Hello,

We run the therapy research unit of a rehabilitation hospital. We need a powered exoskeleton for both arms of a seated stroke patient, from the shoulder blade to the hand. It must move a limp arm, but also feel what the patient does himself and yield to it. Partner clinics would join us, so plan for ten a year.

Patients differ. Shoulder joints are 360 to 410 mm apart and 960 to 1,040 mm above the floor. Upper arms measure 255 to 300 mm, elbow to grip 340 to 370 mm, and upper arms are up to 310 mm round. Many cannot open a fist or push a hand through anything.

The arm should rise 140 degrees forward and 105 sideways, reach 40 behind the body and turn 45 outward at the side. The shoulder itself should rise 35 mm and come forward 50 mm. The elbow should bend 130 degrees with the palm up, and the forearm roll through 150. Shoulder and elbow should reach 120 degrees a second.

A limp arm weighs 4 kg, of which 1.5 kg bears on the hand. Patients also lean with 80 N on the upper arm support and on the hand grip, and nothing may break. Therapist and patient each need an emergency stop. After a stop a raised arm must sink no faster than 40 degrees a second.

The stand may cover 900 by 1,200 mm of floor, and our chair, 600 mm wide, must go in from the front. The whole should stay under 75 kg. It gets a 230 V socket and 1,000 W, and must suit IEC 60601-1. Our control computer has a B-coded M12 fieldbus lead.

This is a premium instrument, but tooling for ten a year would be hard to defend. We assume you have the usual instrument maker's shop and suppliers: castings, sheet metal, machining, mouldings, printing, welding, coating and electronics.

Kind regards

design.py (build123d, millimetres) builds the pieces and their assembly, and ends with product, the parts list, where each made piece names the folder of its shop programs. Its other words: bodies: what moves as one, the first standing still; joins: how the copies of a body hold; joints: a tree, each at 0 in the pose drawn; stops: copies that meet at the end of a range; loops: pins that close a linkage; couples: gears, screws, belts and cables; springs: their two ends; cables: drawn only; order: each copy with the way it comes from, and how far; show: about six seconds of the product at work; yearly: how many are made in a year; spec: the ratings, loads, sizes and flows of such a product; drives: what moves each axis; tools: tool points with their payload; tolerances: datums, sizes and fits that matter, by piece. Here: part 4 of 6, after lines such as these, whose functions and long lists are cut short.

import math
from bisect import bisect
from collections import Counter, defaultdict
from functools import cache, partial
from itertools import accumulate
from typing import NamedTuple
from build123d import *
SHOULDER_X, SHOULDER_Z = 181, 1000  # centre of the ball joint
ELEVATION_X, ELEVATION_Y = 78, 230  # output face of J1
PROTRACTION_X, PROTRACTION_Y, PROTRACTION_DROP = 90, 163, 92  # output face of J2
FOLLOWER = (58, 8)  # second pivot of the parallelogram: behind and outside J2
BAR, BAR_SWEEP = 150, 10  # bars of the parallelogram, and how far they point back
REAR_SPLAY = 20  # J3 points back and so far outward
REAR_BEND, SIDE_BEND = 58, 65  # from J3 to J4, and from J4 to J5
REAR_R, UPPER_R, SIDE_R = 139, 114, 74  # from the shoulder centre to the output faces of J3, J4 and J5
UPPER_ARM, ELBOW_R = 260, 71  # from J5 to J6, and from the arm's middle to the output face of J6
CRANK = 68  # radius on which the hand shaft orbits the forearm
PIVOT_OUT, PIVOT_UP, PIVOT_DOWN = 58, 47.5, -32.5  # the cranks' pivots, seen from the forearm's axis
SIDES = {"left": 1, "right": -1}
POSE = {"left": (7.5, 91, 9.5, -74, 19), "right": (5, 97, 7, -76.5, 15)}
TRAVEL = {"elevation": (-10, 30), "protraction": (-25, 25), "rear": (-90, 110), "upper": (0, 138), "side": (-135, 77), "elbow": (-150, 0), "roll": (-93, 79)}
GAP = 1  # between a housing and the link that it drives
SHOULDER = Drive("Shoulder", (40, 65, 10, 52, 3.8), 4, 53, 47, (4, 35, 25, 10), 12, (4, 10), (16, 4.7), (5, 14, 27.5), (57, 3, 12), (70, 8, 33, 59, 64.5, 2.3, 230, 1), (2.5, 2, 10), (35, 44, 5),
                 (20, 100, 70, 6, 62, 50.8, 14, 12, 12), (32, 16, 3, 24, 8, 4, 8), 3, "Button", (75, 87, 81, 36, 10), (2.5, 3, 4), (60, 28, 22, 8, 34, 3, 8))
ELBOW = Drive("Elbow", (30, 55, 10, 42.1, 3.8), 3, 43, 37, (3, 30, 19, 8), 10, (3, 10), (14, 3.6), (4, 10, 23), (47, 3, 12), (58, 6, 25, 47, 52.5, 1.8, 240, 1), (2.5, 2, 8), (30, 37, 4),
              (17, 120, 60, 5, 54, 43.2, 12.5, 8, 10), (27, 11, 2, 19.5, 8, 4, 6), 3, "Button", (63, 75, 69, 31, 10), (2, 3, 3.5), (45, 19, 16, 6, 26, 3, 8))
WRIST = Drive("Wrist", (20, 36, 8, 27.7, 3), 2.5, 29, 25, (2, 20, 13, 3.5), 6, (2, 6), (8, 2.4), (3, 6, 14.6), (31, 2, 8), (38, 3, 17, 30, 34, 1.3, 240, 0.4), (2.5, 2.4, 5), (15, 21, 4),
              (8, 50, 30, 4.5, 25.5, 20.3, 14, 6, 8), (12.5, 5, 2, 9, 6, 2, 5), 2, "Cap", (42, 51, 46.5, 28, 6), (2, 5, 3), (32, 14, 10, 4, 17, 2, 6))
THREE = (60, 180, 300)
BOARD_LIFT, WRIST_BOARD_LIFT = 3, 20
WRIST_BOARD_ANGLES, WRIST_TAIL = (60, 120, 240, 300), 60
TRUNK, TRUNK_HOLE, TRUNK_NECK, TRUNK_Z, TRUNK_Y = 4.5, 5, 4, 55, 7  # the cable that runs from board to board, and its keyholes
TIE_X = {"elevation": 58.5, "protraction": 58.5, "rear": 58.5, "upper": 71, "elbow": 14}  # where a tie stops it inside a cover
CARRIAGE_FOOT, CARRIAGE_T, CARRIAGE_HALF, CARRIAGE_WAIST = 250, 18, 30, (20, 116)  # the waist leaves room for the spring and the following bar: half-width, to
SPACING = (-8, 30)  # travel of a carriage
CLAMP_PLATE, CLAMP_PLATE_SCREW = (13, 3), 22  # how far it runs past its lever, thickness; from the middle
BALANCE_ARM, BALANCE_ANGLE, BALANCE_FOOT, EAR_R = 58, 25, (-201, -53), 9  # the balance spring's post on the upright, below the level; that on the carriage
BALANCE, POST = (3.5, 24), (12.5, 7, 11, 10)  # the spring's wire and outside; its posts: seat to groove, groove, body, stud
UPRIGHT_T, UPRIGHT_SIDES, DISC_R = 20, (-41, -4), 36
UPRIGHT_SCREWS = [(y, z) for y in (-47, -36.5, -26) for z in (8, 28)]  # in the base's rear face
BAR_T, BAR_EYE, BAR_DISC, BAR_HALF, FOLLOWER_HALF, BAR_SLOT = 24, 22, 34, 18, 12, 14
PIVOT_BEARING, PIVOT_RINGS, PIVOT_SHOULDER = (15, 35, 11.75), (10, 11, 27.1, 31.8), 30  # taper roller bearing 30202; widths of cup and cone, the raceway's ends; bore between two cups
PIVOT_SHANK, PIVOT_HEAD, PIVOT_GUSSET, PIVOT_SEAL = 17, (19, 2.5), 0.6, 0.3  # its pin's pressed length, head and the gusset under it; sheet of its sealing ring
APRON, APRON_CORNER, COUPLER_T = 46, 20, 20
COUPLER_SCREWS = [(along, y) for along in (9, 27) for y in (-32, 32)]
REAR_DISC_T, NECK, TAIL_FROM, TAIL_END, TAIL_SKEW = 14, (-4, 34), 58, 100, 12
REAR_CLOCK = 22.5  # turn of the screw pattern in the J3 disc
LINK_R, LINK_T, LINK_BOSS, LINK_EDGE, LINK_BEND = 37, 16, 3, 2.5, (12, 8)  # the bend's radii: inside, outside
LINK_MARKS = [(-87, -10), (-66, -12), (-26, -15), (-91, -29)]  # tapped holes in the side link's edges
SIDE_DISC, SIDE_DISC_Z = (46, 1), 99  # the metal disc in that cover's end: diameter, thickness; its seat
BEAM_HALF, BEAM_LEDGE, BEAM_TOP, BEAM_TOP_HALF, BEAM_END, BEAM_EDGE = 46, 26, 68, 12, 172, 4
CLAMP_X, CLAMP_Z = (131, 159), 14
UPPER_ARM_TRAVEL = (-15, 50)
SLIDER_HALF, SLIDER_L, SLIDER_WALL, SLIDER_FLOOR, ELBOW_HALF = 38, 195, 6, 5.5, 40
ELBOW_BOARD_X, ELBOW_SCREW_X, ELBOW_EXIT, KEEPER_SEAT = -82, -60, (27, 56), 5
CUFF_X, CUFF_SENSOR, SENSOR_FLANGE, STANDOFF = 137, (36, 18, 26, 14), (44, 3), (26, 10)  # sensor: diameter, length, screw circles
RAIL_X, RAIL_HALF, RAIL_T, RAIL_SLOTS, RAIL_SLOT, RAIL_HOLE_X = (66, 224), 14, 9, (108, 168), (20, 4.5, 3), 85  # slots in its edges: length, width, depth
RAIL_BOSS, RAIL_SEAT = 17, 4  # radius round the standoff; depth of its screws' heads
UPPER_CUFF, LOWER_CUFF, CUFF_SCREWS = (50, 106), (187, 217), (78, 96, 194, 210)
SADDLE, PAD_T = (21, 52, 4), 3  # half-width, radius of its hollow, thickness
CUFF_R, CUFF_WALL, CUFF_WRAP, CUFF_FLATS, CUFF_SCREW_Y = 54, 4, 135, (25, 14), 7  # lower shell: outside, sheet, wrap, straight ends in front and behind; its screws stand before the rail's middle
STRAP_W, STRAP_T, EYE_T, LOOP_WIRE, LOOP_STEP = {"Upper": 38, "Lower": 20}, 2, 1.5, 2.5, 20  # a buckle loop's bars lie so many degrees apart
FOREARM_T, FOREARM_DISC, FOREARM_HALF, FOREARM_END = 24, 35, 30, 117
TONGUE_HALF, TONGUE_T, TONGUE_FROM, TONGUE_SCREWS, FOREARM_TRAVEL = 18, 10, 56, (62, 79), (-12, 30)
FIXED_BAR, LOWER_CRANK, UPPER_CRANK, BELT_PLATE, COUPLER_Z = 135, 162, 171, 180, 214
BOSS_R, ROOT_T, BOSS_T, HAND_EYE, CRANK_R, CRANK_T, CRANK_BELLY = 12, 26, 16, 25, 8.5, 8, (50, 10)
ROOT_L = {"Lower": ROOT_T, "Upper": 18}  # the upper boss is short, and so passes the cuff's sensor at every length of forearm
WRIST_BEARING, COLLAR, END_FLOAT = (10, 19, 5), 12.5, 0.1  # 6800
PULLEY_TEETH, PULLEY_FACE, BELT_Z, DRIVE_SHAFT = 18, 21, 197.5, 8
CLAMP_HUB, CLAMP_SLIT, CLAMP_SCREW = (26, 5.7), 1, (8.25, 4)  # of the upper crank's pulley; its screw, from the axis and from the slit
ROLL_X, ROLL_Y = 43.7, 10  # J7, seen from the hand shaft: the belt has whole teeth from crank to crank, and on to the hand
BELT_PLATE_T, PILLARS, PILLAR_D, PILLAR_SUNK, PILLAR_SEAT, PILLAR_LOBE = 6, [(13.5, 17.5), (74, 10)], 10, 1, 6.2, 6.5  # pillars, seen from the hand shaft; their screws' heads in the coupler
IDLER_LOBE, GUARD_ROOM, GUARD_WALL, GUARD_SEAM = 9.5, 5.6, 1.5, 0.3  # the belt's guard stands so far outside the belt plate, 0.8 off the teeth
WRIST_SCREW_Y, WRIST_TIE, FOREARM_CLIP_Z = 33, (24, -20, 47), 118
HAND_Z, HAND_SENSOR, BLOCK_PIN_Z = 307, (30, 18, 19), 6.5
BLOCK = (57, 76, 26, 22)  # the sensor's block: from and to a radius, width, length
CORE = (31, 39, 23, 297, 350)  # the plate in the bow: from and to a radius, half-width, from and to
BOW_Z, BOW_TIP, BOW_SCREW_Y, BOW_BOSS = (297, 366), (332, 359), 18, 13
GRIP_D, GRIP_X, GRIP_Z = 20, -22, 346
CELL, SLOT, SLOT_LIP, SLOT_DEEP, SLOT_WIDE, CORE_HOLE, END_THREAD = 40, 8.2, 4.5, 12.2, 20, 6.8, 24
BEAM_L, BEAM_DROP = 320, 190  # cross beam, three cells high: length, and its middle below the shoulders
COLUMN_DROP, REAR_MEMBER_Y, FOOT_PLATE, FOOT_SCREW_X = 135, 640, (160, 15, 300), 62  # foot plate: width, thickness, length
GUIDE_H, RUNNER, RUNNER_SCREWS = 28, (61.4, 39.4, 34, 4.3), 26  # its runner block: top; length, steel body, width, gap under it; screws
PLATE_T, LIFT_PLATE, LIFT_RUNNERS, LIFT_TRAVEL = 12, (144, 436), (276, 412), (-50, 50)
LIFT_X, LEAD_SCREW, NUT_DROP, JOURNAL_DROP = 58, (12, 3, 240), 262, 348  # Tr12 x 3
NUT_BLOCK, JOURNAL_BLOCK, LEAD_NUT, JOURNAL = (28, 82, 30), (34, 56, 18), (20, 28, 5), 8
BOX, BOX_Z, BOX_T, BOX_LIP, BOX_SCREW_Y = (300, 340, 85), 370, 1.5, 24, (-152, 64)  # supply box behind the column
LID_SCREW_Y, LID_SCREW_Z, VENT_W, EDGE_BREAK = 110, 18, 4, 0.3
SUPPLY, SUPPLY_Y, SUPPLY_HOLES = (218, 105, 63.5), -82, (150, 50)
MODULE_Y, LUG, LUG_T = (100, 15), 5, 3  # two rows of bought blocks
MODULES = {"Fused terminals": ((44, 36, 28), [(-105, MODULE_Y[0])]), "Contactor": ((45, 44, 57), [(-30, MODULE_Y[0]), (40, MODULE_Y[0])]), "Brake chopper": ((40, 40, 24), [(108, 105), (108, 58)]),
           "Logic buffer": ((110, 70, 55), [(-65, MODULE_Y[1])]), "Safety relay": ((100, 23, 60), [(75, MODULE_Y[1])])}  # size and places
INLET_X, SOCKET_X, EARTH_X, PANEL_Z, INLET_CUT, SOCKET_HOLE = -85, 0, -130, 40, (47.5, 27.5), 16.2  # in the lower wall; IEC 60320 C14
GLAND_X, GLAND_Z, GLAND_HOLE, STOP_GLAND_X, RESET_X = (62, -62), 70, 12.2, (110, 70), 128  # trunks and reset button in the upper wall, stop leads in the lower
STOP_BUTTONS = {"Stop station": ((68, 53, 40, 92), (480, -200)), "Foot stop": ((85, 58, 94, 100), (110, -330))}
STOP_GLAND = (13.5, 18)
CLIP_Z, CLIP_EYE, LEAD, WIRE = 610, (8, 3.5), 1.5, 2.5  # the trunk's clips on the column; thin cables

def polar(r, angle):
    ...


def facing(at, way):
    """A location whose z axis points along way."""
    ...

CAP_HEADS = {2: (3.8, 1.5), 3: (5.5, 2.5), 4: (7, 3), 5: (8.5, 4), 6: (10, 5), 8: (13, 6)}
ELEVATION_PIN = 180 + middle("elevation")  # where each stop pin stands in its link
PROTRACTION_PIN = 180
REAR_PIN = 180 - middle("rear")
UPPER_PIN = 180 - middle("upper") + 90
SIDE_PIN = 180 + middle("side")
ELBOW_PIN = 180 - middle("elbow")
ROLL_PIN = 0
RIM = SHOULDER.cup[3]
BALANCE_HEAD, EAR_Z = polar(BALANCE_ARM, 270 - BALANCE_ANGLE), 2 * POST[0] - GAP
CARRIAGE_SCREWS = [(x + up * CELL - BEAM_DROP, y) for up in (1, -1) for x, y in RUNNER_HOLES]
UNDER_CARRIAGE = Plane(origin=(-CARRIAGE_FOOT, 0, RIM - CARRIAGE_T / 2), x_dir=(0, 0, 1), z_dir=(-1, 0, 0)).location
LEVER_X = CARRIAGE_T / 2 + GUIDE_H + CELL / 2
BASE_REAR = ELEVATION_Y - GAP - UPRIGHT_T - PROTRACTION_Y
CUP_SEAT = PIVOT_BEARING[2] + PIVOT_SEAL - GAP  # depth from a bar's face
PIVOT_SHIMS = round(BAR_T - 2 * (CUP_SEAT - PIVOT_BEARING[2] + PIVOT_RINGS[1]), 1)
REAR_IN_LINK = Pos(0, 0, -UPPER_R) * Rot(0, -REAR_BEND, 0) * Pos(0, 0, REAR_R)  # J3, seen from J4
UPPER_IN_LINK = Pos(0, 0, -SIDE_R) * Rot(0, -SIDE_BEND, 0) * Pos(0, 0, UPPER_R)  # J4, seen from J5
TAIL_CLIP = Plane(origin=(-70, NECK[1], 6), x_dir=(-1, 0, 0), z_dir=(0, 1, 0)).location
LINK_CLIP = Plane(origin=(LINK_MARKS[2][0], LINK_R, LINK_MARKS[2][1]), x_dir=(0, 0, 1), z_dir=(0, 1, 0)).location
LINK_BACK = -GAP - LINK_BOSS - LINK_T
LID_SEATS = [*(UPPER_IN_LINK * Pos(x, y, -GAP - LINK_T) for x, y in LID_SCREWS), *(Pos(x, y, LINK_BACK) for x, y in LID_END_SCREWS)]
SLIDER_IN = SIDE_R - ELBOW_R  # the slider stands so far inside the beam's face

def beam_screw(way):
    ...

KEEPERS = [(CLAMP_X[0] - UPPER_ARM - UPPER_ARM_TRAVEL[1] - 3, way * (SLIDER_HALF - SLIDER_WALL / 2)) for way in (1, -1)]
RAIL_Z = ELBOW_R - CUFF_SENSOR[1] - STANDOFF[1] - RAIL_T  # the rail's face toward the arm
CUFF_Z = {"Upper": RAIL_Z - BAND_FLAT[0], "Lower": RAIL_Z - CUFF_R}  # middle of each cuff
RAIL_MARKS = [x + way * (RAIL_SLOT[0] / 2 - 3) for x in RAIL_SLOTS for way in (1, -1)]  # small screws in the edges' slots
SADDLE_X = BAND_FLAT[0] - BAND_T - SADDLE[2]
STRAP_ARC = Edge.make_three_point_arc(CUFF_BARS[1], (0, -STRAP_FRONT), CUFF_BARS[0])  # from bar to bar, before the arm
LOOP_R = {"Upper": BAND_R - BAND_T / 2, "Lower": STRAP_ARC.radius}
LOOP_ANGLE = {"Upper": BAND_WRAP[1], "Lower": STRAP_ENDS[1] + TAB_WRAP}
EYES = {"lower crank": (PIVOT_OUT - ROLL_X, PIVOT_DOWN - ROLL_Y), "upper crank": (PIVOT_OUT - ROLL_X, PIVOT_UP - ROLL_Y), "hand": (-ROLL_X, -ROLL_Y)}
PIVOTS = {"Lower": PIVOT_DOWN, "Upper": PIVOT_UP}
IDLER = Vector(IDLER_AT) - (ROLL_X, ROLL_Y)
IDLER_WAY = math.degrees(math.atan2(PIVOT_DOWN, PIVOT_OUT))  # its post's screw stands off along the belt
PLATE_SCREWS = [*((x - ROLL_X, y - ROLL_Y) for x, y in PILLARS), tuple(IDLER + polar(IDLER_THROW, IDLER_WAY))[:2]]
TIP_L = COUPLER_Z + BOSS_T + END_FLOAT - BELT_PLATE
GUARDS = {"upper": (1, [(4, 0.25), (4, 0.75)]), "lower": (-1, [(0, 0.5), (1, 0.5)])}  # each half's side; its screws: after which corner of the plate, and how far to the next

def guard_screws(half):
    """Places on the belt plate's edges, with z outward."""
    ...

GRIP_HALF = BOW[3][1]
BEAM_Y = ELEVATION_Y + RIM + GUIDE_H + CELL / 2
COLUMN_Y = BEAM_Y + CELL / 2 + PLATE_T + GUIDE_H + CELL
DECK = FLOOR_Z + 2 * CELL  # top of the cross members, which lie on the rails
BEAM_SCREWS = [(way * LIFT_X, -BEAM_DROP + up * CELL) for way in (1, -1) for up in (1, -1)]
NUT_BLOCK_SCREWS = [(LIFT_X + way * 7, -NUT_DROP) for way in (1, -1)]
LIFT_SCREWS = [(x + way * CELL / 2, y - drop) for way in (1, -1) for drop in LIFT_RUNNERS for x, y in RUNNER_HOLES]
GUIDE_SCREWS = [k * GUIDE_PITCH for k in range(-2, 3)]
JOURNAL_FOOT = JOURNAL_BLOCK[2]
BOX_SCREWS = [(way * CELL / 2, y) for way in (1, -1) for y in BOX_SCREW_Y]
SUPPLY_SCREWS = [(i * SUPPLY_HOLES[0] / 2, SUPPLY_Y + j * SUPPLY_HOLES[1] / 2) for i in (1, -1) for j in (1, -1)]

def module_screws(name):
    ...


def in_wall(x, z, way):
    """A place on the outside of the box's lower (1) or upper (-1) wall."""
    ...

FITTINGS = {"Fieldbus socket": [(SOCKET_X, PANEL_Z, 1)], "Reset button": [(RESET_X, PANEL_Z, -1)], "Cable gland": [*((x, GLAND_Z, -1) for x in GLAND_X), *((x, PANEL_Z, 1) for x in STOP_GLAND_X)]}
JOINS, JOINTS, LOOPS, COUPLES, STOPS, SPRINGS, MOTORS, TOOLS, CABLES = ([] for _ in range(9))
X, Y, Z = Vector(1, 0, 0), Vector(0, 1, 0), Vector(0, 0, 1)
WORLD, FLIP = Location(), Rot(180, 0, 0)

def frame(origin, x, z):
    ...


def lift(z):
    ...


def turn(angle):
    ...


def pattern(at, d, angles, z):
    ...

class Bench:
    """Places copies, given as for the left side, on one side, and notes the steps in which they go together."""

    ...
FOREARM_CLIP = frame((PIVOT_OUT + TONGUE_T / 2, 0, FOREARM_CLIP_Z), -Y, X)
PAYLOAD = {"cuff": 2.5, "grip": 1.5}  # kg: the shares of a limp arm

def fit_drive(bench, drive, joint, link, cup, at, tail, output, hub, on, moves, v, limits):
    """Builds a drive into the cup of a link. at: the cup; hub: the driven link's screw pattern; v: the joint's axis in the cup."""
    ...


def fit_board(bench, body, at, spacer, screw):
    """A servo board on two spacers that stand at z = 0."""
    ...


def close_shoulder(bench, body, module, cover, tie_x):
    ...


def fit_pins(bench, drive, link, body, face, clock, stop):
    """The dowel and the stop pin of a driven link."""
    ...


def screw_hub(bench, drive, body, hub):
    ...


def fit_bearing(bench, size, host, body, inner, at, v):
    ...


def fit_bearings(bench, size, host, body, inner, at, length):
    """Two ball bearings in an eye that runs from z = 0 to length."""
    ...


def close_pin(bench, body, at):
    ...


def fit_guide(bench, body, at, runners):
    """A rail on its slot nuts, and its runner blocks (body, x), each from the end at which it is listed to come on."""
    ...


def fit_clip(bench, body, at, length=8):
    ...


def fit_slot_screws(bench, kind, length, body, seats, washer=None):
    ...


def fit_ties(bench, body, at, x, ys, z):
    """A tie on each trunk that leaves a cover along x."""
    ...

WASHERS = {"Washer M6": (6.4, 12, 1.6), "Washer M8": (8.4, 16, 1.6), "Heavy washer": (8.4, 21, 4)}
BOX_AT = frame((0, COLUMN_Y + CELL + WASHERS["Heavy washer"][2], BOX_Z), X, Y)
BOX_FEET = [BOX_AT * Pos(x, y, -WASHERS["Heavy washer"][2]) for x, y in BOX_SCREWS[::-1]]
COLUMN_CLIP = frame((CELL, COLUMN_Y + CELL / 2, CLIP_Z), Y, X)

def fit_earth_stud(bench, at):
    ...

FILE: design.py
def build_box(bench):
    box = bench.aside()
    tray = box.first("Box tray", "frame", BOX_AT)
    JOINS.append([box.put("Mains inlet", "frame", BOX_AT * in_wall(INLET_X, PANEL_Z, 1)), tray, "snap"])
    for name, places in FITTINGS.items():
        for at in (BOX_AT * in_wall(*place) for place in places):
            box.put(name, "frame", at)
            box.put("Lock nut M12" if name == "Cable gland" else "Lock nut M16", "frame", at * lift(-BOX_T) * FLIP, Z, 26)
    fit_earth_stud(box, BOX_AT * in_wall(EARTH_X, PANEL_Z, 1))
    sides = [BOX_AT * facing((i * BOX[0] / 2, j * LID_SCREW_Y, LID_SCREW_Z), i * X) for i in (1, -1) for j in (1, -1)]
    JOINS.extend([nut, tray, "press"] for nut in box.several("Clinch nut", "frame", [at * lift(-BOX_T) * FLIP for at in sides], Z, 10))
    box.put("Power supply", "frame", BOX_AT * Pos(0, SUPPLY_Y, BOX_T), Z, 95)
    box.screws("Button", 4, 6, "frame", [BOX_AT * Pos(x, y) * FLIP for x, y in SUPPLY_SCREWS])
    for name, (_, places) in MODULES.items():
        box.several(name, "frame", [BOX_AT * Pos(x, y, BOX_T) for x, y in places], Z, 95)
        box.screws("Button", 3, 10, "frame", [BOX_AT * Pos(*p) * FLIP for p in module_screws(name)])
        box.several("Lock nut M3", "frame", [BOX_AT * Pos(*p, BOX_T + LUG_T) for p in module_screws(name)])
    bench.several("Heavy washer", "frame", BOX_FEET)
    bench.bring("supply box", box, BOX_AT)
    fit_slot_screws(bench, "Button", 16, "frame", [BOX_AT * Pos(x, y, BOX_T) for x, y in BOX_SCREWS])
    lid, top = bench.aside(), BOX_AT * lift(BOX[2] + BOX_T)
    lid.first("Box lid", "frame", top * FLIP)
    fit_earth_stud(lid, top * Pos(EARTH_X, MODULE_Y[0]))
    bench.bring("box lid", lid, BOX_AT, Z, 95)
    bench.screws("Button", 3, 6, "frame", [at * lift(BOX_T) for at in sides])
    for name, (_, place) in STOP_BUTTONS.items():
        bench.put(name, "frame", Pos(*place))

def build_lift(bench, column):
    """Gives the two screws that stop each side's carriage."""
    top, front, head_r = SHOULDER_Z - COLUMN_DROP, COLUMN_Y - CELL, CAP_HEADS[8][0] / 2
    guides = [frame((way * CELL / 2, front, SHOULDER_Z - sum(LIFT_RUNNERS) / 2), Z, -Y) for way in (1, -1)]
    journal, nut_at = Pos(LIFT_X, COLUMN_Y, SHOULDER_Z - JOURNAL_DROP), Pos(LIFT_X, COLUMN_Y, SHOULDER_Z - NUT_DROP)
    sides = [frame((CELL, COLUMN_Y + way * CELL / 2, journal.position.Z - JOURNAL_FOOT / 2), Z, X) for way in (1, -1)]
    ends = [frame((CELL, COLUMN_Y - CELL / 2, nut_at.position.Z + end + math.copysign(NUT_BLOCK[2] / 2 + head_r, end)), Z, X) for end in LIFT_TRAVEL]
    for side in SIDES.values():
        other = Bench(side)
        other.put("Slot nut M3", "frame", COLUMN_CLIP * turn(90), X, top + 20 - CLIP_Z)
        fit_clip(other, "frame", COLUMN_CLIP, 12)
        bench.steps += other.steps
    for at in sides + ends + [foot * turn(-90) for foot in BOX_FEET]:
        bench.put("Slot nut M8", "frame", at, X, top + 20 - at.position.Z)
    for at in (guide * Pos(x, 0) for guide in guides for x in GUIDE_SCREWS):
        bench.put("Slot nut M4", "frame", at, X, top + 20 - at.position.Z)
    JOINS.append([bench.put("Column cap", "frame", Pos(0, COLUMN_Y, top)), column, "press"])
    for guide in guides:
        fit_guide(bench, "frame", guide, [("lift", sum(LIFT_RUNNERS) / 2 - drop, 1) for drop in LIFT_RUNNERS[::-1]])
    holder = bench.put("Journal block", "frame", journal, X)
    fit_slot_screws(bench, "Cap", 45, "frame", [at * lift(JOURNAL_BLOCK[0]) for at in sides])
    JOINS.append([bench.put("Flanged bush", "frame", journal), holder, "press"])

    head, plate_at, beam_at = bench.aside(), frame((0, front - GUIDE_H, SHOULDER_Z), X, -Y), frame((-BEAM_L / 2, BEAM_Y, SHOULDER_Z - BEAM_DROP), Z, X)
    guides = [frame((0, BEAM_Y - CELL / 2, SHOULDER_Z - BEAM_DROP + up * CELL), X, -Y) for up in (1, -1)]
    under = lambda x: frame((x, BEAM_Y, SHOULDER_Z - BEAM_DROP - 1.5 * CELL), X, -Z)
    stops = {name: [under(side * (ELEVATION_X + end + math.copysign(CARRIAGE_HALF + head_r, end))) for end in SPACING] for name, side in SIDES.items()}
    beam = head.first("Cross beam", "lift", beam_at)
    nuts = [(8, "lift", frame((x, BEAM_Y + CELL / 2, SHOULDER_Z + y), X, Y)) for x, y in BEAM_SCREWS] + [(4, "lift", guide * Pos(x, 0)) for guide in guides for x in GUIDE_SCREWS]
    nuts += [(8, "lift", at) for pair in stops.values() for at in pair] + [(8, f"{name} carriage", under(side * ELEVATION_X)) for name, side in SIDES.items()]
    for d, body, at in sorted(nuts, key=lambda nut: nut[2].position.X):
        head.put(f"Slot nut M{d}", body, at, X, BEAM_L / 2 + 20 - at.position.X)
    for cap in head.several("Cross beam cap", "lift", [beam_at * FLIP, beam_at * lift(BEAM_L)]):
        JOINS.append([cap, beam, "press"])
    for guide in guides:
        fit_guide(head, "lift", guide, [(f"{name} carriage", side * ELEVATION_X, side) for name, side in SIDES.items()])
    stops = {name: fit_slot_screws(head, "Cap", 10, "lift", pair) for name, pair in stops.items()}
    head.put("Lift plate", "lift", plate_at, -Z)
    fit_slot_screws(head, "Cap", 25, "lift", [plate_at * Pos(x, y) * FLIP for x, y in BEAM_SCREWS], "Washer M8")
    screw_at = journal * lift(1)
    holder = head.put("Nut block", "lift", nut_at, Y)
    head.screws("Cap", 6, 25, "lift", [plate_at * Pos(x, y, PLATE_T) for x, y in NUT_BLOCK_SCREWS])
    nut, screw = head.place("Lead nut", "lift", nut_at * lift(-NUT_BLOCK[2] / 2)), head.place("Lead screw", "lift knob", screw_at)
    head.step([nut, screw], WORLD, -Z, 200)
    JOINS.append([nut, holder, "glue"])
    bench.bring("lift", head, WORLD, Z, 300)
    bench.screws("Cap", 4, 16, "lift", [plate_at * Pos(x, y, PLATE_T) for x, y in LIFT_SCREWS])
    ends = fit_slot_screws(bench, "Cap", 10, "frame", ends)
    collar = journal * lift(-JOURNAL_FOOT - 8.2)
    bench.put("Set collar", "lift knob", collar, -Z, 20)
    bench.screws("Set", 4, 4, "lift knob", [collar * facing((JOURNAL / 2 + 4, 0, 4), X)])
    bench.put("Star knob", "lift knob", screw_at * lift(LEAD_SCREW[2] - 14))
    bench.cross_pin(20, "lift knob", screw_at * lift(LEAD_SCREW[2] - 7) * turn(-90), screw)
    bench.slide("height", "frame", "lift", nut_at, Z, LIFT_TRAVEL, [screw, nut], [(end, holder) for end in ends])  # the lead screw locks itself
    turns = [360 * end / LEAD_SCREW[1] for end in LIFT_TRAVEL]
    bench.hinge("height knob", "frame", "lift knob", screw_at, -Z, range=turns, holds_by=[screw, nut])
    COUPLES.append({"follows": "height", "drive": "height knob", "ratio": LEAD_SCREW[1] / 360, "between": [nut, screw], "unit": True})
    return stops


class Arm:
    """The frames and the bodies of one side. A cup's frame has z from its output face toward the motor."""

    def __init__(self, name):
        self.name, self.side = name, SIDES[name]
        self.pose = dict(zip(TRAVEL, (0, 0, *POSE[name])))
        q, rear = self.pose, Vector(*polar(1, 90 - REAR_SPLAY))
        self.j1 = frame((ELEVATION_X, ELEVATION_Y, SHOULDER_Z), Z, Y)
        self.j2 = frame((PROTRACTION_X, PROTRACTION_Y, SHOULDER_Z - PROTRACTION_DROP), Y, -Z)
        self.bar = self.j2 * turn(90 - BAR_SWEEP)
        self.follower = self.j2 * Pos(*FOLLOWER) * turn(90 - BAR_SWEEP)
        self.j3 = frame(Vector(SHOULDER_X, 0, SHOULDER_Z) + rear * REAR_R, Z, rear)
        self.rear = self.j3 * turn(q["rear"])
        self.j4 = self.rear * REAR_IN_LINK.inverse()
        self.upper = self.j4 * turn(q["upper"])
        self.link = self.upper * UPPER_IN_LINK.inverse()
        self.j5 = self.link * turn(q["side"])
        self.j6 = self.j5 * Pos(UPPER_ARM, 0, -SLIDER_IN)
        self.forearm = self.j6 * turn(q["elbow"])
        self.wrist = self.forearm * frame((0, 0, -ELBOW_R), Z, X)
        self.hand = self.wrist * turn(q["roll"])
        self.orbit = self.wrist * Pos(*polar(CRANK, q["roll"]))
        self.j7 = self.orbit * Pos(ROLL_X, ROLL_Y, COUPLER_Z)
        self.modules = {}

    def __getitem__(self, part):
        return f"{self.name} {part}"

    def own(self, piece):
        return f"{self.name.capitalize()} {piece}"

    def limits(self, joint):
        return [end - self.pose[joint] for end in TRAVEL[joint]]

    def drive(self, bench, drive, joint, cup, at, tail, output, hub, v=Z, backward=False):
        """The bench began with the link that houses it."""
        on, moves = (output, cup) if backward else (cup, output)
        return fit_drive(bench, drive, self[joint], bench.steps[0]["put"][0], self[cup], at, tail, self[output], hub, self[on], self[moves], v, self.limits(joint))

    def shoulder(self, bench, joint, cup, at, tail, output, hub, cover="Drive cover", **more):
        self.modules[joint] = self[cup], self.drive(bench, SHOULDER, joint, cup, at, tail, output, hub, **more)
        return close_shoulder(bench, *self.modules[joint], cover, TIE_X.get(joint))


def fit_pivot_pin(bench, body, host, eye):
    """eye: the bar's eye, which runs from z = 0, GAP from the host, to BAR_T."""
    JOINS.append([bench.put("Pivot pin", body, eye * lift(-GAP), -Z, 70), host, "press"])
    bench.put("Pivot seal", body, eye * lift(PIVOT_SEAL - GAP) * FLIP, -Z, 30)


def fit_taper_bearings(bench, bar, body, inner, eye):
    """The shims between the cones are picked for a light preload."""
    fit_bearing(bench, PIVOT_BEARING, bar, body, inner, eye * lift(CUP_SEAT) * FLIP, Z)
    bench.put("Pivot shim", inner, eye * lift((BAR_T - PIVOT_SHIMS) / 2), Z, BAR_T)
    fit_bearing(bench, PIVOT_BEARING, bar, body, inner, eye * lift(BAR_T - CUP_SEAT), Z)


def close_pivot(bench, body, eye):
    bench.put("Pivot seal", body, eye * lift(BAR_T + GAP - PIVOT_SEAL), Z, 15)
    bench.put("Heavy washer", body, eye * lift(BAR_T + GAP), Z, 15)
    bench.screws("Button", 8, 16, body, [eye * lift(BAR_T + GAP + WASHERS["Heavy washer"][2])])


def build_girdle(bench, arm):
    unit = bench.aside()
    unit.first("Carriage", arm["carriage"], arm.j1)
    arm.shoulder(unit, "elevation", "carriage", arm.j1, 180, "girdle", arm.j1, v=-Z)
    unit.put("Spring post", arm["carriage"], arm.j1 * Pos(*BALANCE_FOOT, EAR_Z) * FLIP, Z, 20)
    bench.bring(arm["carriage"], unit, arm.j1, -Z, 100)
    bench.screws("Cap", 4, 20, arm["carriage"], [arm.j1 * Pos(x, y, RIM - CARRIAGE_T + 2) * FLIP for x, y in CARRIAGE_SCREWS])
    under = arm.j1 * UNDER_CARRIAGE
    plate = bench.put("Clamp plate", arm["carriage"], under, Z, 20)
    bench.screws("Button", 6, 12, arm["carriage"], [under * Pos(0, way * CLAMP_PLATE_SCREW, CLAMP_PLATE[1]) for way in (1, -1)])
    bench.put("Washer M8", arm["carriage"], seat := under * Pos(LEVER_X, 0, CLAMP_PLATE[1]), Z, 20)
    seat = seat * lift(WASHERS["Washer M8"][2]) * turn(110)
    bench.step(lever := [bench.place(name, arm["carriage"], seat) for name in ("Lever insert", "Lever")], seat, Z, 20)
    bench.slide(arm["spacing"], "lift", arm["carriage"], arm.j1, Y, SPACING, [lever[0], plate], [(screw, plate) for screw in CARRIAGE_STOPS[arm.name]])

    eyes = [arm.bar * Pos(BAR, 0, -GAP - BAR_T), arm.follower * lift(-GAP) * FLIP, arm.follower * Pos(BAR, 0, -GAP - BAR_T)]
    unit = bench.aside()
    base = unit.first(arm.own("girdle base"), arm["girdle"], arm.j2)
    fit_pivot_pin(unit, arm["girdle"], base, eyes[1])
    arm.shoulder(unit, "protraction", "girdle", arm.j2, 90, "driven bar", arm.bar)
    link = bench.aside()
    bar = link.first("Following bar", arm["following bar"], arm.follower * lift(-GAP - BAR_T))
    for eye, inner in zip(eyes[1:], ("girdle", "coupler")):
        fit_taper_bearings(link, bar, arm["following bar"], arm[inner], eye)
    unit.bring(arm["following bar"], link, eyes[1], Z, 30)
    close_pivot(unit, arm["girdle"], eyes[1])
    upright = unit.put(arm.own("upright"), arm["girdle"], arm.j1)
    unit.screws("Cap", 6, 30, arm["girdle"], [arm.j2 * facing((BASE_REAR + UPRIGHT_T, y, z), X) for y, z in UPRIGHT_SCREWS])
    fit_pins(unit, SHOULDER, upright, arm["girdle"], arm.j1, 0, ELEVATION_PIN)
    unit.put("Spring post", arm["girdle"], arm.j1 * Pos(*BALANCE_HEAD, -GAP), Z, 20)
    bench.bring(arm["girdle"], unit, arm.j1, -Z)
    screw_hub(bench, SHOULDER, arm["girdle"], arm.j1)
    foot, head = (Vector(*post, POST[0] - GAP) for post in (BALANCE_FOOT, BALANCE_HEAD))  # the spring is hooked on with the shoulder raised
    spring = bench.wind("Balance spring", arm["carriage"], arm.j1 * frame(foot, (head - foot).cross(Z), head - foot), how="opened")
    SPRINGS.append({"copy": spring, "from": [arm["carriage"], bench.point(arm.j1, foot)], "to": [arm["girdle"], bench.point(arm.j1, head)]})

    unit = bench.aside()
    bar = unit.first("Driven bar", arm["driven bar"], arm.bar)
    fit_pins(unit, SHOULDER, bar, arm["driven bar"], arm.bar, 0, PROTRACTION_PIN)
    fit_taper_bearings(unit, bar, arm["driven bar"], arm["coupler"], eyes[0])
    bench.bring(arm["driven bar"], unit, arm.bar, -Z, 20)
    screw_hub(bench, SHOULDER, arm["driven bar"], arm.bar)

    unit, plate, under = bench.aside(), bench.aside(), arm.j3 * frame((-APRON - COUPLER_T, 0, 0), Z, -X)
    coupler = plate.first(arm.own("girdle coupler"), arm["coupler"], under)
    for eye in eyes[::2]:
        fit_pivot_pin(plate, arm["coupler"], coupler, eye)
    unit.first("Rear housing", arm["coupler"], arm.j3)
    arm.shoulder(unit, "rear", "coupler", arm.j3, 270, "rear link", arm.rear * turn(REAR_CLOCK))
    unit.bring(arm["coupler plate"], plate, under)
    unit.screws("Cap", 6, 25, arm["coupler"], [under * Pos(x, y, -6.5) for x, y in COUPLER_SCREWS])
    bench.bring(arm["coupler"], unit, WORLD)
    for eye in eyes[::2]:
        close_pivot(bench, arm["coupler"], eye)
    bench.hinge(arm["coupler pivot"], arm["driven bar"], arm["coupler"], eyes[0])
    bench.hinge(arm["follower pivot"], arm["girdle"], arm["following bar"], eyes[1])
    LOOPS.append({"between": [arm["following bar"], arm["coupler"]], "at": bench.point(eyes[2]), "axis": bench.axis(eyes[2])})


def build_ball_joint(bench, arm):
    unit = bench.aside()
    link = unit.first(arm.own("rear link"), arm["rear link"], arm.j4)
    arm.shoulder(unit, "upper", "rear link", arm.j4, 180 - TAIL_SKEW, "side link", arm.upper, arm.own("upper cover"))
    fit_pins(unit, SHOULDER, link, arm["rear link"], arm.rear, REAR_CLOCK, REAR_PIN)
    fit_clip(unit, arm["rear link"], arm.j4 * TAIL_CLIP)
    bench.bring(arm["rear link"], unit, arm.j3, -Z)
    screw_hub(bench, SHOULDER, arm["rear link"], arm.rear * turn(REAR_CLOCK))

    unit, body = bench.aside(), arm["side link"]
    link = unit.first("Side link", body, arm.link)
    fit_pins(unit, SHOULDER, link, body, arm.upper, 0, UPPER_PIN)
    fit_pins(unit, SHOULDER, link, body, arm.link, 0, SIDE_PIN)
    fit_clip(unit, body, arm.link * LINK_CLIP)
    unit.screws("Set", 3, 6, body, [arm.link * facing((x, -LINK_R, z), -Y) for x, z in LINK_MARKS])
    bench.bring(body, unit, arm.j4, -Z, 30)
    screw_hub(bench, SHOULDER, body, arm.upper)
    bench.step([bench.place("Link lid", body, arm.link)], arm.upper, -Vector(polar(1, 90 - SIDE_BEND / 2)[0], 0, polar(1, 90 - SIDE_BEND / 2)[1]), 30)
    bench.screws("Cap", 2, 6, body, [arm.link * seat * lift(-1) * FLIP for seat in LID_SEATS])

    unit = bench.aside()
    unit.first("Upper arm beam", arm["upper arm"], arm.j5)
    cover = arm.shoulder(unit, "side", "upper arm", arm.j5, 0, "side link", arm.link, "Side cover", backward=True)
    unit.screws("Button", 3, 10, arm["upper arm"], [arm.j5 * beam_screw(way) * lift(4) for way in (1, -1)])
    JOINS.append([unit.put("Cover disc", arm["upper arm"], arm.j5 * lift(SIDE_DISC_Z), Z, 20), cover, "glue"])
    bench.bring(arm["upper arm"], unit, arm.j5, Z, 30)
    screw_hub(bench, SHOULDER, body, arm.link)
    JOINS.append([bench.put("Hub cap", body, arm.link * lift(LINK_BACK), -Z, 20), link, "glue"])  # on tape that peels off


def build_elbow(bench, arm):
    unit, body = bench.aside(), arm["elbow slider"]
    slider = unit.first("Elbow slider", body, arm.j6)
    arm.drive(unit, ELBOW, "elbow", "elbow slider", arm.j6, 180, "forearm", arm.forearm)
    fit_board(unit, body, arm.j6 * Pos(ELBOW_BOARD_X, 0, SLIDER_FLOOR) * turn(180), BOARD_LIFT, 10)
    sensor = arm.j6 * Pos(CUFF_X - UPPER_ARM, 0)
    unit.put("Cuff sensor", body, sensor * FLIP)
    unit.screws("Cap", 3, 10, body, pattern(sensor, CUFF_SENSOR[2], THREE, SLIDER_FLOOR))
    fit_ties(unit, body, arm.j6, TIE_X["elbow"], ELBOW_EXIT[:1], ELBOW_EXIT[1])
    unit.put("Elbow cover", body, arm.j6)
    unit.screws("Cap", 3, 10, body, [arm.j6 * Pos(ELBOW_SCREW_X, way * (SLIDER_HALF - SLIDER_WALL / 2), ELBOW.cup[3] + 4) for way in (1, -1)])
    screws = []
    for way in (1, -1):  # each nut bar hangs on its two screws before the slider goes in
        bench.step([bench.place("Nut bar", arm["upper arm"], arm.j5 * frame((0, way * (SLIDER_HALF - SLIDER_WALL), CLAMP_Z), X, -way * Y))], arm.j5, -Z, 30)
        screws += bench.screws("Cap", 4, 16, arm["upper arm"], [arm.j5 * facing((x, way * (BEAM_HALF - 4.2), CLAMP_Z), way * Y) for x in CLAMP_X])
    bench.bring(body, unit, arm.j6, X, 130)
    keepers = bench.screws("Cap", 2, 20, body, [arm.j6 * Pos(x, y, KEEPER_SEAT) * FLIP for x, y in KEEPERS], 45)
    bench.slide(arm["upper arm length"], arm["upper arm"], body, arm.j6, X, UPPER_ARM_TRAVEL, [screws[0], slider], [(screws[1], slider), (screws[0], keepers[0])])

    middle_line = arm.j5 * lift(-SIDE_R)
    rail = middle_line * lift(RAIL_Z)
    bench.put("Cuff standoff", body, rail * Pos(CUFF_X, 0, RAIL_T), -Z)
    bench.put("Cuff rail", body, rail, -Z)
    bench.screws("Cap", 3, 20, body, [p * FLIP for p in pattern(rail * Pos(CUFF_X, 0), CUFF_SENSOR[3], THREE, RAIL_SEAT)])
    bench.screws("Cap", 2, 5, body, [rail * facing((x, RAIL_SLOT[2] - RAIL_HALF, RAIL_T / 2), -Y) for x in RAIL_MARKS])
    upper, lower = (middle_line * frame((sum(ends) / 2, 0, CUFF_Z[name]), Z, -X) for name, ends in (("Upper", UPPER_CUFF), ("Lower", LOWER_CUFF)))
    loop_at = lambda name: turn(LOOP_ANGLE[name] + LOOP_STEP / 2) * Pos(polar(LOOP_R[name], LOOP_STEP / 2)[0], 0) * turn(90)

    loop = bench.put("Upper loop", body, upper * loop_at("Upper"), -Y, 20, Z)
    band = bench.wind("Cuff band", body, upper, Z, "threaded")
    cuff = bench.put("Upper cuff", body, upper, Z, 60)
    bench.screws("Countersunk", 4, 12, body, [middle_line * Pos(x, 0, CUFF_Z["Upper"] + SADDLE_X) * FLIP for x in CUFF_SCREWS[:2]])
    JOINS.append([bench.put("Cuff pad", body, upper * Pos(SADDLE_X - SADDLE[1], 0), -X, 20), cuff, "glue"])
    strap = bench.wind("Upper strap", body, upper, Z, "threaded")
    JOINS.extend([[loop, band, "linked"], [strap, band, "sew"], [strap, loop, "linked"]])
    TOOLS.append({"on": cuff, "at": bench.point(upper), "payload_kg": PAYLOAD["cuff"]})

    cuff = bench.put("Lower cuff", body, lower, -X, 40, Z)
    bench.screws("Countersunk", 4, 12, body, [middle_line * Pos(x, -CUFF_SCREW_Y, RAIL_Z - CUFF_WALL) * FLIP for x in CUFF_SCREWS[2:]])
    JOINS.append([bench.put("Cuff lining", body, lower, -Vector(polar(1, CUFF_WRAP / 2)), 20, Z), cuff, "glue"])
    straps = lower * Pos(STRAP_ARC.arc_center)
    loop = bench.put("Lower loop", body, straps * loop_at("Lower"), -Y, 20, Z)
    for name in ("Buckle tab", "Lower strap"):
        JOINS.append([bench.wind(name, body, straps, Z, "threaded"), loop, "linked"])  # its other eye is sewn shut round the shell's bar, and is captive there


def fit_pulley(bench, name, body, at, v):
    pulley = bench.put(name, body, at, v, 50)
    bench.cross_pin(20, body, at, pulley)
    return pulley


def build_forearm(bench, arm):
    unit, body = bench.aside(), arm["forearm"]
    beam = unit.first("Forearm beam", body, arm.forearm)
    fit_pins(unit, ELBOW, beam, body, arm.forearm, 0, ELBOW_PIN)
    bench.bring(body, unit, arm.j6, -Z, 12)
    screw_hub(bench, ELBOW, body, arm.forearm)

    roll, wrist, fixed, coupler = arm.pose["roll"], arm.wrist, arm["forearm slider"], arm["wrist coupler"]
    rears, pins, belt_at = {which: FIXED_BAR + ROOT_T - length for which, length in ROOT_L.items()}, {}, arm.j7 * lift(BELT_Z - COUPLER_Z)
    unit = bench.aside()
    slider = unit.first("Forearm slider", fixed, wrist * Pos(PIVOT_OUT, 0), X)
    for which, y in PIVOTS.items():
        fit_bearings(unit, WRIST_BEARING, slider, fixed, arm[f"{which.lower()} crank"], wrist * Pos(PIVOT_OUT, y, rears[which]), ROOT_L[which])
    fit_clip(unit, fixed, wrist * FOREARM_CLIP)
    for which, z in (("Lower", LOWER_CRANK), ("Upper", UPPER_CRANK)):
        link, name, root = bench.aside(), f"{which.lower()} crank", wrist * Pos(PIVOT_OUT, PIVOTS[which]) * turn(roll)
        crank = link.first("Crank", arm[name], root * lift(z))
        JOINS.append([link.put(f"{which} root pin", arm[name], root * lift(FIXED_BAR + ROOT_T) * FLIP), crank, "press"])
        pins[name] = link.put(f"{which} tip pin", arm[name], root * Pos(CRANK, 0, BELT_PLATE))
        JOINS.append([pins[name], crank, "press"])
        link.cross_pin(16, arm[name], root * Pos(CRANK, 0, z + CRANK_T / 2), crank)
        unit.bring(arm[name], link, wrist, Z, 70)
        close_pin(unit, arm[name], root * lift(rears[which]) * FLIP)

    rear, plate_at = bench.aside(), arm.j7 * lift(BELT_PLATE - COUPLER_Z)
    plate = rear.first(arm.own("belt plate"), coupler, plate_at)
    for name, eye in EYES.items():
        fit_bearing(rear, WRIST_BEARING, plate, coupler, arm[name], plate_at * Pos(*eye), -Z)
    unit.bring(arm["belt plate"], rear, wrist, Z, 60)
    lower_at, upper_at = (belt_at * Pos(*EYES[name]) * turn(roll) for name in pins)
    pulleys = {"lower crank": fit_pulley(unit, "Pulley", arm["lower crank"], lower_at, Z), "upper crank": unit.put("Clamp pulley", arm["upper crank"], upper_at, Z, 50, X)}
    unit.several("Pillar", coupler, [plate_at * Pos(*at, BELT_PLATE_T - PILLAR_SUNK) for at in PLATE_SCREWS[:2]], Z, 30)
    belt = unit.put("Belt", coupler, belt_at, Z, 50, Z)  # it is slack until the idler goes in, and is laid on with the cranks parallel and the grip upright

    head, output = bench.aside(), arm.j7 * turn(-roll)
    plate = head.first(arm.own("wrist coupler"), coupler, arm.j7)
    for name in pins:
        fit_bearing(head, WRIST_BEARING, plate, coupler, arm[name], arm.j7 * Pos(*EYES[name], BOSS_T - WRIST_BEARING[2]), Z)
    fit_bearings(head, WRIST_BEARING, plate, coupler, arm["hand"], arm.j7 * Pos(*EYES["hand"]), HAND_EYE)
    arm.drive(head, WRIST, "roll", "wrist coupler", arm.j7, WRIST_TAIL, "roll output", output, -Z)
    fit_board(head, coupler, arm.j7 * lift(WRIST.z_brim + WRIST.brim[1]) * turn(-90), WRIST_BOARD_LIFT, 25)
    shaft = bench.aside()
    copy = shaft.first("Pulley shaft", arm["roll output"], output)
    fit_pins(shaft, WRIST, copy, arm["roll output"], output, 0, ROLL_PIN)
    head.bring(arm["roll output"], shaft, output, -Z)
    screw_hub(head, WRIST, arm["roll output"], output)
    driver = fit_pulley(head, "Drive pulley", arm["roll output"], belt_at * turn(-roll), -Z)
    pulleys["hand"] = build_hand(head, arm)
    unit.bring(coupler, head, wrist, Z, 60)
    for name in pins:
        close_pin(unit, arm[name], plate_at * Pos(*EYES[name], TIP_L))
    idler, post_at = bench.aside(), arm.j7 * Pos(IDLER) * turn(IDLER_WAY)
    idler.first("Idler post", coupler, post_at)
    pulleys["idler"] = idler.put("Idler", arm["idler"], belt_at * Pos(IDLER), -Z, 30)
    unit.bring(arm["idler"], idler, post_at, -Y, 30)
    unit.screws("Cap", 4, 40, coupler, [arm.j7 * Pos(*at, PILLAR_SEAT) for at in PLATE_SCREWS], 12)
    unit.screws("Cap", 3, 10, arm["upper crank"], [upper_at * facing((arm.side * CLAMP_SCREW[0], CLAMP_SCREW[1], (PULLEY_FACE + CLAMP_HUB[1]) / 2), Y)])
    JOINS.append([pulleys["upper crank"], pins["upper crank"], "clamp"])
    for half, (way, _) in GUARDS.items():
        unit.put(arm.own(f"{half} guard"), coupler, plate_at, way * Y, 70)
        unit.screws("Button", 3, 12, coupler, [plate_at * at * lift(GUARD_ROOM + GUARD_WALL) for at in guard_screws(half)])
    unit.wind("Cable tie", coupler, arm.j7 * frame(WRIST_TIE, X, Y), how="tied")
    unit.put("Wrist cover", coupler, arm.j7, Z, 80)
    unit.screws("Cap", 3, 25, coupler, [arm.j7 * Pos(0, way * WRIST_SCREW_Y, BOSS_T + 20) for way in (1, -1)], 20)
    # J7 and the idler run on the belt's back; the lower crank's joint is counted the other way round, from the crank to the coupler
    for name, joint, crossed in (("upper crank", "upper crank pin", True), ("lower crank", "lower crank pin", False), ("hand", "hand shaft", True), ("idler", "idler", False)):
        timed = {} if name == "idler" else {"ratio": 1}  # the four pulleys have the same teeth
        COUPLES.append({"follows": arm[joint], "drive": arm["roll"], "between": [pulleys[name], driver], "belt": belt, "crossed": crossed, **timed})
    bench.bring(fixed, unit, wrist, Z, 80)
    screws = bench.screws("Button", 5, 12, fixed, [arm.forearm * Pos(x, 0, 3 - GAP - FOREARM_T) * FLIP for x in TONGUE_SCREWS])
    bench.slide(arm["forearm length"], body, fixed, wrist, Z, FOREARM_TRAVEL, [screws[0], beam], [(screw, beam) for screw in screws])
    bench.hinge(arm["lower crank root"], fixed, arm["lower crank"], wrist * Pos(PIVOT_OUT, PIVOT_DOWN, FIXED_BAR))
    bench.hinge(arm["lower crank pin"], arm["lower crank"], coupler, arm.orbit * Pos(PIVOT_OUT, PIVOT_DOWN, COUPLER_Z), -Z)
    bench.hinge(arm["upper crank pin"], coupler, arm["upper crank"], arm.orbit * Pos(PIVOT_OUT, PIVOT_UP, COUPLER_Z))
    bench.hinge(arm["hand shaft"], coupler, arm["hand"], arm.orbit * lift(COUPLER_Z), range=arm.limits("roll"))
    bench.hinge(arm["idler"], coupler, arm["idler"], belt_at * Pos(IDLER))
    pivot = wrist * Pos(PIVOT_OUT, PIVOT_UP, rears["Upper"])
    LOOPS.append({"between": [arm["upper crank"], fixed], "at": bench.point(pivot), "axis": bench.axis(pivot)})


def build_hand(bench, arm):
    unit, body, hand = bench.aside(), arm["hand"], arm.hand
    axle, sensor = hand * Pos(CRANK, 0), hand * frame((BLOCK[0], 0, HAND_Z), Z, -X)
    shaft = unit.first("Hand shaft", body, axle)
    JOINS.append([mount := unit.put("Sensor block", body, hand * lift(HAND_Z)), shaft, "press"])
    unit.cross_pin(20, body, axle * lift(HAND_Z + BLOCK_PIN_Z), mount)
    unit.put("Wrist sensor", body, sensor)
    unit.screws("Cap", 3, 16, body, [hand * facing((BLOCK[1] - 8, way * HAND_SENSOR[2] / 2, HAND_Z), X) for way in (1, -1)])
    unit.put("Bow core", body, hand, -X)
    unit.screws("Cap", 3, 10, body, [hand * facing((CORE[0] + 3.2, way * HAND_SENSOR[2] / 2, HAND_Z), -X) for way in (1, -1)])
    unit.put("Hand bracket", body, hand, Z, 80)
    unit.screws("Cap", 4, 20, body, [hand * Pos(sum(CORE[:2]) / 2, way * BOW_SCREW_Y, CORE[4] + 8) for way in (1, -1)])
    grip = hand * frame((GRIP_X, 0, GRIP_Z), X, Y)
    TOOLS.append({"on": unit.put("Grip", body, grip, -X), "at": unit.point(grip), "payload_kg": PAYLOAD["grip"]})
    unit.screws("Countersunk", 4, 16, body, [hand * facing((GRIP_X, way * (GRIP_HALF + 3.6), GRIP_Z), way * Y) for way in (1, -1)])
    bench.bring(body, unit, hand, Z, 60)
    bench.put("Pulley spacer", body, axle * lift(BELT_Z + PULLEY_FACE / 2), -Z, 40)
    return fit_pulley(bench, "Pulley", body, axle * lift(BELT_Z), -Z)


def cable(d, *stretches, finish="black rubber"):
    CABLES.append({"d": d, "finish": finish, "through": [point for stretch in stretches for point in stretch]})


def backward(stretch):
    return [[body, p, [-c for c in v]] for body, p, v in stretch[::-1]]

def wire_box(bench):
    box, wall, over = partial(bench.run, "frame", BOX_AT), BOX[1] / 2, BOX[2] - 9

    def on(name, x, y, copy=0):
        """A terminal in the top of a block."""
        size, places = MODULES[name]
        return Vector(*places[copy], BOX_T + size[2]) + (x, y)

    def wire(a, b, finish, leaves=Z, d=WIRE):
        a, b = Vector(a), Vector(b)
        way = Vector(b.X - a.X, b.Y - a.Y).normalized()
        top = max(a.Z, b.Z) + 12 if (b - a).length < 80 else over
        bends = [Vector(p.X, p.Y, top) + way * step for p, step in ((a, 12 if leaves == Z else 30), (b, -12))]
        cable(d, box((a, leaves), *((p, way) for p in bends), (b, -Z)), finish=f"{finish} plastic")

    supply = lambda y: (9 - SUPPLY[0] / 2, SUPPLY_Y + y, BOX_T + 20)
    fuses, relay, buffer = (partial(on, name) for name in ("Fused terminals", "Safety relay", "Logic buffer"))
    earth = (EARTH_X, wall - 12, PANEL_Z)
    for k, finish in enumerate(("brown", "blue")):
        cable(WIRE, box(((INLET_X - 15 + 14 * k, wall - 24, PANEL_Z), -Y), ((-132 + 4 * k, 70, 50), -Y), ((-130 + 4 * k, -30, 45), -Y), (supply(32 - 10 * k), -Z)), finish=f"{finish} plastic")
    cable(WIRE, box(((INLET_X - 8, wall - 24, PANEL_Z - 6), -Y), ((-112, wall - 36, 36), -X), (earth, Y)), finish="green plastic")
    cable(WIRE, box((earth, -Y), ((-140, 70, 46), -Y), ((-136, -20, 40), -Y), (supply(42), -Z)), finish="green plastic")
    cable(WIRE, box((earth, -Y), ((EARTH_X + 2, 60, 34), -Y), ((EARTH_X - 4, 50, 62), Y), ((EARTH_X, MODULE_Y[0], BOX[2] - 10), Z)), finish="green plastic")
    for k, finish in enumerate(("red", "black")):  # plus and minus, or the two arms
        y = 12 * k - 6
        wire(supply(-10 - 12 * k), fuses(-14 + 6 * k, -12), finish)
        wire(fuses(14, y), on("Contactor", -16, y), "red")
        wire(on("Contactor", 16, y), on("Contactor", -16, y, 1), "red")
        wire(on("Contactor", 16, -y, 1), on("Brake chopper", -12, -6, k), "red")
        wire(on("Contactor", 10, y, 1), fuses(19, y / 3), "red")  # the switched rail, to the trunk's terminal
        wire(fuses(0, 4 - 6 * k), on("Brake chopper", 4, 12, k), "black")
        wire(fuses(2 + 6 * k, -12), buffer(-20 + 8 * k, 24), finish, d=LEAD)
        wire(buffer(44, y), relay(-44, y), finish, d=LEAD)
        wire(buffer(-44, y), fuses(-14 + 6 * k, 12), finish, d=LEAD)
        wire(relay(-20 + 30 * k, 6), on("Contactor", 0, -16, k), "grey")  # coil and mirror contact
    wire((SOCKET_X, wall - 12, PANEL_Z), fuses(8, 14), "grey", -Y)
    for way in (1, -1):
        cable(LEAD, box(((RESET_X + 3 * way, 24 - wall, PANEL_Z), Y), ((RESET_X + 3 * way, -60, over), Y), (relay(42 + 3 * way, -6), -Z)), finish="grey plastic")
    for k, ((size, *_), (x, y)) in enumerate(STOP_BUTTONS.values()):
        gland = STOP_GLAND_X[k]
        inside = box((relay(32 - 10 * k, 6), Z), ((gland, 60, over), Y), ((gland, wall - 16, PANEL_Z), Y), ((gland, wall + 22, PANEL_Z), Y))
        floor = bench.run("frame", WORLD, ((gland + 35, BOX_AT.position.Y + PANEL_Z, DECK + 20), -Z), ((gland + 45, BOX_AT.position.Y + 30, 30), -Z), ((gland + 50, COLUMN_Y, TRUNK / 2), -Y), (((gland + x) / 2 - 20, 150, TRUNK / 2), -Y),
                          ((x, y + 150, TRUNK / 2), -Y), ((x, y + size / 2 + STOP_GLAND[1], STOP_GLAND[0]), -Y))
        cable(TRUNK, inside, floor)
    start = lambda x, side: box((fuses(16 + 3 * side, -14), Z), ((8 * side - 72, 72 + 6 * side, over + 4), (x + 80, -30, 0)), ((x, 40, over + 4), -Y), ((x, -120, GLAND_Z + 2), -Y), ((x, -wall - 22, GLAND_Z), -Y))
    return {name: start(x, side) for (name, side), x in zip(SIDES.items(), GLAND_X)}
